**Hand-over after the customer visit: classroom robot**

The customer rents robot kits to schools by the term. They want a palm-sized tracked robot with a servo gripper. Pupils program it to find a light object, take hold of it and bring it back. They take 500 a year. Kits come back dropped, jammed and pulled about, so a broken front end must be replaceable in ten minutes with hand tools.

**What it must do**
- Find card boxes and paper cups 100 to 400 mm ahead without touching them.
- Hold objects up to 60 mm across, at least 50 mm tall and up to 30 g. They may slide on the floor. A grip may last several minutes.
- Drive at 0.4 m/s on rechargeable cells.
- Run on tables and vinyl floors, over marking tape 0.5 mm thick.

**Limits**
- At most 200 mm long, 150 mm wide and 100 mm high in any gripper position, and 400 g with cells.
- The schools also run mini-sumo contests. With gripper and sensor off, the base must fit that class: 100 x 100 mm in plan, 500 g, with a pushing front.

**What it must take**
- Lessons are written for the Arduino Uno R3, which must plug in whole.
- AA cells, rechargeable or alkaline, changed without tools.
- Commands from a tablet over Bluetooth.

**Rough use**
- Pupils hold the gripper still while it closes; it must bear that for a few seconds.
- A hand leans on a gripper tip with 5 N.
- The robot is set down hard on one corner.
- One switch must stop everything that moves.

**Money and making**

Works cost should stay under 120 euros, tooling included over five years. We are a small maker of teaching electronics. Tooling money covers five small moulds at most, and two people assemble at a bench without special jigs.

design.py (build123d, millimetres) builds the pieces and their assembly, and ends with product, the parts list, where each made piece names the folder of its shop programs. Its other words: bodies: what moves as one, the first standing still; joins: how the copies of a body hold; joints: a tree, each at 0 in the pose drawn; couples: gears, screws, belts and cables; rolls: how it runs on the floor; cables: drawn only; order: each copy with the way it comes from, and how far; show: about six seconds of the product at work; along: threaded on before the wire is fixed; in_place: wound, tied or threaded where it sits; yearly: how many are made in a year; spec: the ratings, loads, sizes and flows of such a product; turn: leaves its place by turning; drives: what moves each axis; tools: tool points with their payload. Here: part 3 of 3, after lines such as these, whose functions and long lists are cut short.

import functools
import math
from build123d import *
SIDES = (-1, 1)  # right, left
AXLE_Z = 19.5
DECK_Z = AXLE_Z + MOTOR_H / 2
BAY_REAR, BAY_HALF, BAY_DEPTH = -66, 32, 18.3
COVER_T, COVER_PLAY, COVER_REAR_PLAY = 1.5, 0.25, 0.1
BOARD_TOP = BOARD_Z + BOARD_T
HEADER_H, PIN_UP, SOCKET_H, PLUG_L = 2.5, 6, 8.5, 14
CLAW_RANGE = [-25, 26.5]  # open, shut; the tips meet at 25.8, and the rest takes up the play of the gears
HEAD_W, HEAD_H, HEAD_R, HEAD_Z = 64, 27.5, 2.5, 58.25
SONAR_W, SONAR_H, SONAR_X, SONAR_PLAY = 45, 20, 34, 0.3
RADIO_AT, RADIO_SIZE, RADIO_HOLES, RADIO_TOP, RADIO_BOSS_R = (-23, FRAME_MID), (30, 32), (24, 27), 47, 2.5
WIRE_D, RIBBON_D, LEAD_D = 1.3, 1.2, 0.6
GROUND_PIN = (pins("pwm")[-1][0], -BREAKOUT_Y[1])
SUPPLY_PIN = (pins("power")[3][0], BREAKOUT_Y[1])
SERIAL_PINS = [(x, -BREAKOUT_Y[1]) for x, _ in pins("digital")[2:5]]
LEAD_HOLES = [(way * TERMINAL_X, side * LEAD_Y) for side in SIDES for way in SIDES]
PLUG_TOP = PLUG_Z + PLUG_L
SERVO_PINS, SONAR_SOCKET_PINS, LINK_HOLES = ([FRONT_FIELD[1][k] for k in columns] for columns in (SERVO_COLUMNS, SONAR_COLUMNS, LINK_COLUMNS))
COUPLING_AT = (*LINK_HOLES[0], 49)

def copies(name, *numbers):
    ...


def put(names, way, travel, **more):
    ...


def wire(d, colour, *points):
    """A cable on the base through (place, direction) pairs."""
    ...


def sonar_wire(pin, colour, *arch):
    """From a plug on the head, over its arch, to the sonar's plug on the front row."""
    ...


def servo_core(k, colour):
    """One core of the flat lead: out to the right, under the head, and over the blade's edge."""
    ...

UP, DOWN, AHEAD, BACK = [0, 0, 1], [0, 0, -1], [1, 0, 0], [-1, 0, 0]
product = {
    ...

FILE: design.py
    # Rails: four AA cells, 4.8 to 6.4 V, pass reverse protection, a 2 A resettable fuse and the FET of the slide switch, which cuts every drive, to VBAT (3.5 A peak).
    # VBAT feeds two MOSFET bridges, which a DRV8835 works, the servo's 5.3 V 0.8 A converter and the 7.4 V converter (0.2 A; input to 14 V).
    # Each bridge lies behind its own 0.75 A resettable fuse, which a short opens; its motor, on two bare leads, runs at 0.5 A and stalls at 1.4 A, but the track slips first.
    # The servo takes 0.75 A at stall, for seconds, through a 0.75 A resettable fuse, the keyed 3-way plug and its red and brown cores.
    # A comparator shuts the servo's converter down when its smoothed current stays above 0.4 A for 5 s; the slide switch resets it.
    # The controller takes 7.4 V, and returns 5 V (0.1 A: sonar, radio, bridge logic) and 3.3 V (compass) through its headers.
    # Pins 7, 8 and 9, 10: direction and speed. Pin 11: green jumper, orange core, servo. Pin 5: black jumper, trigger. A0: purple jumper, echo.
    # Sonar supply: brown and blue jumpers, in the keyed 4-way plug with trigger and echo. Radio: orange 5 V, black ground, green pin 2, white pin 4.
    "cables": [
        *[wire(LEAD_D, "tin", ((x, y, AXLE_Z), UP), ((x, y, BOARD_TOP), UP)) for x, y in LEAD_HOLES],
        sonar_wire(0, "#2146a8", ((25.5, -4.2, 84.5), (-1, 0, -0.1)), ((15, -5.5, 78.5), (-0.65, -0.1, -0.75)), ((11, -6, 66), DOWN), ((11, -1.5, 52), (0, 0.4, -0.9))),
        sonar_wire(1, "#a566c4", ((25.5, -1.5, 84.5), (-1, 0, -0.2)), ((14, -2.7, 74), (-0.5, -0.1, -0.85)), ((11.5, -2.8, 62), (-0.05, 0.2, -1)), ((11, 1.5, 51), (0, 0.35, -0.95))),
        sonar_wire(2, "#141414", ((26, 3, 84.5), (-0.9, 0.4, -0.2)), ((20, 8, 72), (-0.45, 0.2, -0.85)), ((13, 7.5, 56), (-0.3, -0.15, -1))),
        sonar_wire(3, "#2a1618", ((25.5, 6.5, 84.5), (-0.9, 0.35, -0.2)), ((14, 10, 75), (-0.8, 0.25, -0.55)), ((9, 13, 65), (0, 0.1, -1)), ((13, 10.5, 54), (0, -0.25, -1))),
        wire(WIRE_D, "#0f7a5c plastic", ((*LINK_HOLES[0], BOARD_TOP), UP), (COUPLING_AT, UP)),
        wire(WIRE_D, "#0f7a5c plastic", ((*COUPLING_AT[:2], COUPLING_AT[2] + PLUG_L), UP), ((8.5, -10, 71), (-0.3, 1, 0)),
             ((8, -3, 66), (0.1, 0.8, -0.6)), ((9.5, 6, 58.5), (0.15, 0.8, -0.6)), ((*LINK_HOLES[1], 45), DOWN), ((*LINK_HOLES[1], BOARD_TOP), DOWN)),
        wire(WIRE_D, "#f04a1c plastic", ((-13, 0, RADIO_TOP), UP), ((-12.5, 0, 56), (0.1, 0, 1)), ((-7, 4.5, 61.5), (0.65, 0.75, 0)), ((0, 19, 59.5), (0.05, 1, 0)),
             ((-8, 32, 59.5), (-1, 0.25, 0)), ((-20, 30.5, 53), (-0.55, -0.2, -0.8)), ((*SUPPLY_PIN, PLUG_TOP), DOWN)),
        wire(WIRE_D, "#141414 plastic", ((-10, -1, RADIO_TOP), UP), ((-10.3, -1.2, 57), (-0.15, -0.1, 1)), ((-19, -13, 69), (-0.5, -0.85, 0.1)),
             ((-32, -27, 59), (-0.65, -0.3, -0.7)), ((*GROUND_PIN, PLUG_TOP), DOWN)),
        wire(WIRE_D, "#e8e8e8 plastic", ((*SERIAL_PINS[2], PLUG_TOP), UP), ((-10, -24, 50), (-0.55, 0.83, 0.05)), ((-18, -13.5, 50), (-0.6, 0.8, 0)), ((-22, -7.5, RADIO_TOP), (-0.35, 0.5, -0.8))),
        wire(WIRE_D, "#0f7a5c plastic", ((*SERIAL_PINS[0], PLUG_TOP), UP), ((-6, -24, 50.5), (-0.6, 0.8, 0.05)), ((-14, -13.5, 50.5), (-0.6, 0.8, 0)), ((-18, -7.5, RADIO_TOP), (-0.35, 0.5, -0.8))),
        *[servo_core(k, colour) for k, colour in enumerate(("#f07a1c", "#d0201c", "#5a2a22"))],
    ],
    "order": [
        {"put": ["Chassis-1"]},
        *[{"group": group, "steps": [{"put": [plate]}, put(f"Contact spring-{n}", way, 10)]} for group, plate, n, way in (
            ("right link", "Front contact-1", 3, BACK), ("left link", "Front contact-2", 1, BACK), ("rear link", "Rear contact-1", 2, AHEAD), ("minus pole", "Minus contact-1", 4, AHEAD))],
        *[put(f"@{group}", DOWN, 25) for group in ("right link", "left link", "rear link")],
        put(copies("Small nut", 1, 2, 3, 4), DOWN, 25),
        put(copies("Idler nut", 1, 2), UP, 15),
        *[put([f"{name}-{n}" for name in ("Gearbox", "Gear train", "Motor", "Motor shaft")], UP, 15) for n in (1, 2)],
        put("Front spacer-1", UP, 10),
        put("Rear spacer-1", UP, 10),
        {"group": "driver", "steps": [{"put": ["Driver board-1"]},
                                      put(["Analog header-1", *copies("Eight-pin header", 1, 2), "Ten-pin header-1", "Serial header-1", *copies("Supply pin", 1, 2)], UP, 10),
                                      put("Servo socket-1", UP, 10), put("Sonar socket-1", UP, 10)]},
        put("@driver", UP, 10),
        put(copies("Rear screw", 1, 2), UP, 15),
        put("Plus contact-1", DOWN, 30),
        put("@minus pole", DOWN, 30),
        *[put(f"{name}-{n}", [0, side, 0], 20) for n, side in enumerate(SIDES, 1) for name in ("Idler washer", "Idler sprocket", "Idler bolt", "Drive sprocket")],
        *[{"put": [f"Track-{n}"], "in_place": "wound"} for n in (1, 2)],
        {"group": "frame", "steps": [{"put": ["Top frame-1"]}, put("Radio module-1", DOWN, 15), put(copies("Radio screw", 1, 2, 3, 4), DOWN, 15)]},
        {"group": "controller", "steps": [{"put": ["Controller-1", "Controller sockets-1", "Controller USB-1"]}, put(copies("Standoff", 1, 2, 3), UP, 10),
                                          put(copies("Standoff nut", 1, 2, 3), DOWN, 15), put("@frame", UP, 20), put(copies("Frame screw", 1, 2, 3), UP, 20)]},
        put("Blade-1", UP, 45),
        put(copies("Blade standoff", 1, 2), UP, 30),
        {"group": "bracket", "steps": [{"put": ["Bracket-1"]}, put(copies("Collar nut", 1, 2), BACK, 20)]},
        {"group": "claw", "steps": [
            {"put": ["Servo collar-1"]}, put("Pivot insert-1", UP, 10),
            put(["Servo case-1", "Servo output-1"], DOWN, 20), put(copies("Servo screw", 1, 2), DOWN, 25),
            put("@bracket", UP, 15), put(copies("Collar screw", 1, 2), DOWN, 15),
            put("Horn-1", UP, 10), put("Right finger-1", UP, 10), put(["Centre screw-1", "Horn screw-1"], UP, 15),
            put("Left finger-1", UP, 10), put("Pivot screw-1", UP, 15)]},
        put("@claw", UP, 45),
        put(copies("Post washer", 1, 2), UP, 10),
        put(copies("Head standoff", 1, 2), UP, 15),
        # The front plugs go in while the board is still open from above
        put("Servo plug-1", UP, 25),
        put("Sonar plug-1", UP, 25),
        put("Jumper coupling-1", UP, 25),
        put("@controller", UP, 35),
        put(copies("Jumper plug", 5, 6, 7, 8), UP, 35),
        {"group": "head", "steps": [
            {"put": ["Head back-1"]}, put("Head nut-1", [0, -1, 0], 12), put("Head nut-2", [0, 1, 0], 12),
            {"put": ["Sonar board-1", *copies("Sonar can", 1, 2), *copies("Sonar mesh", 1, 2)],
             "turn": {"at": [SONAR_X, 0, HEAD_Z + SONAR_H / 2], "axis": [0, 1, 0], "angle": -35}, "path": [[4.6, 0, -6.6], [20, 0, 0]]},
            put("Head front-1", AHEAD, 20), put(copies("Head screw", 1, 2), AHEAD, 15)]},
        put("@head", UP, 30),
        put(copies("Front screw", 1, 2), UP, 15),
        put(copies("Jumper plug", 1, 3), UP, 12),
        put(copies("Jumper plug", 2, 4), UP, 20),
        put(copies("Cell", 1, 2, 3, 4), DOWN, 25),
        {"put": ["Battery cover-1"], "turn": {"at": [BAY_REAR + 1, 0, DECK_Z - BAY_DEPTH + COVER_T], "axis": [0, 1, 0], "angle": 15}, "path": [[3, 0, -1], [0, 0, -15]]},
    ],
    "show": [
        {"move": {"claw": -15}, "seconds": 0.7},
        {"move": {"roll": 90}, "seconds": 1.6},
        {"move": {"claw": 25.5}, "seconds": 1},
        {"move": {"roll": 0}, "seconds": 1.7},
        {"move": {"claw": 0}, "seconds": 1},
    ],
    "spec": {"grams": 360, "volts": 6,
             "work": [{"drive": "claw", "by": "motor", "out": "left finger", "travel": CLAW_RANGE[1] - CLAW_RANGE[0], "newtons": 27, "rated": 60}],
             "loads": [{"joint": "claw", "newton_metres": 0.176}]},
}
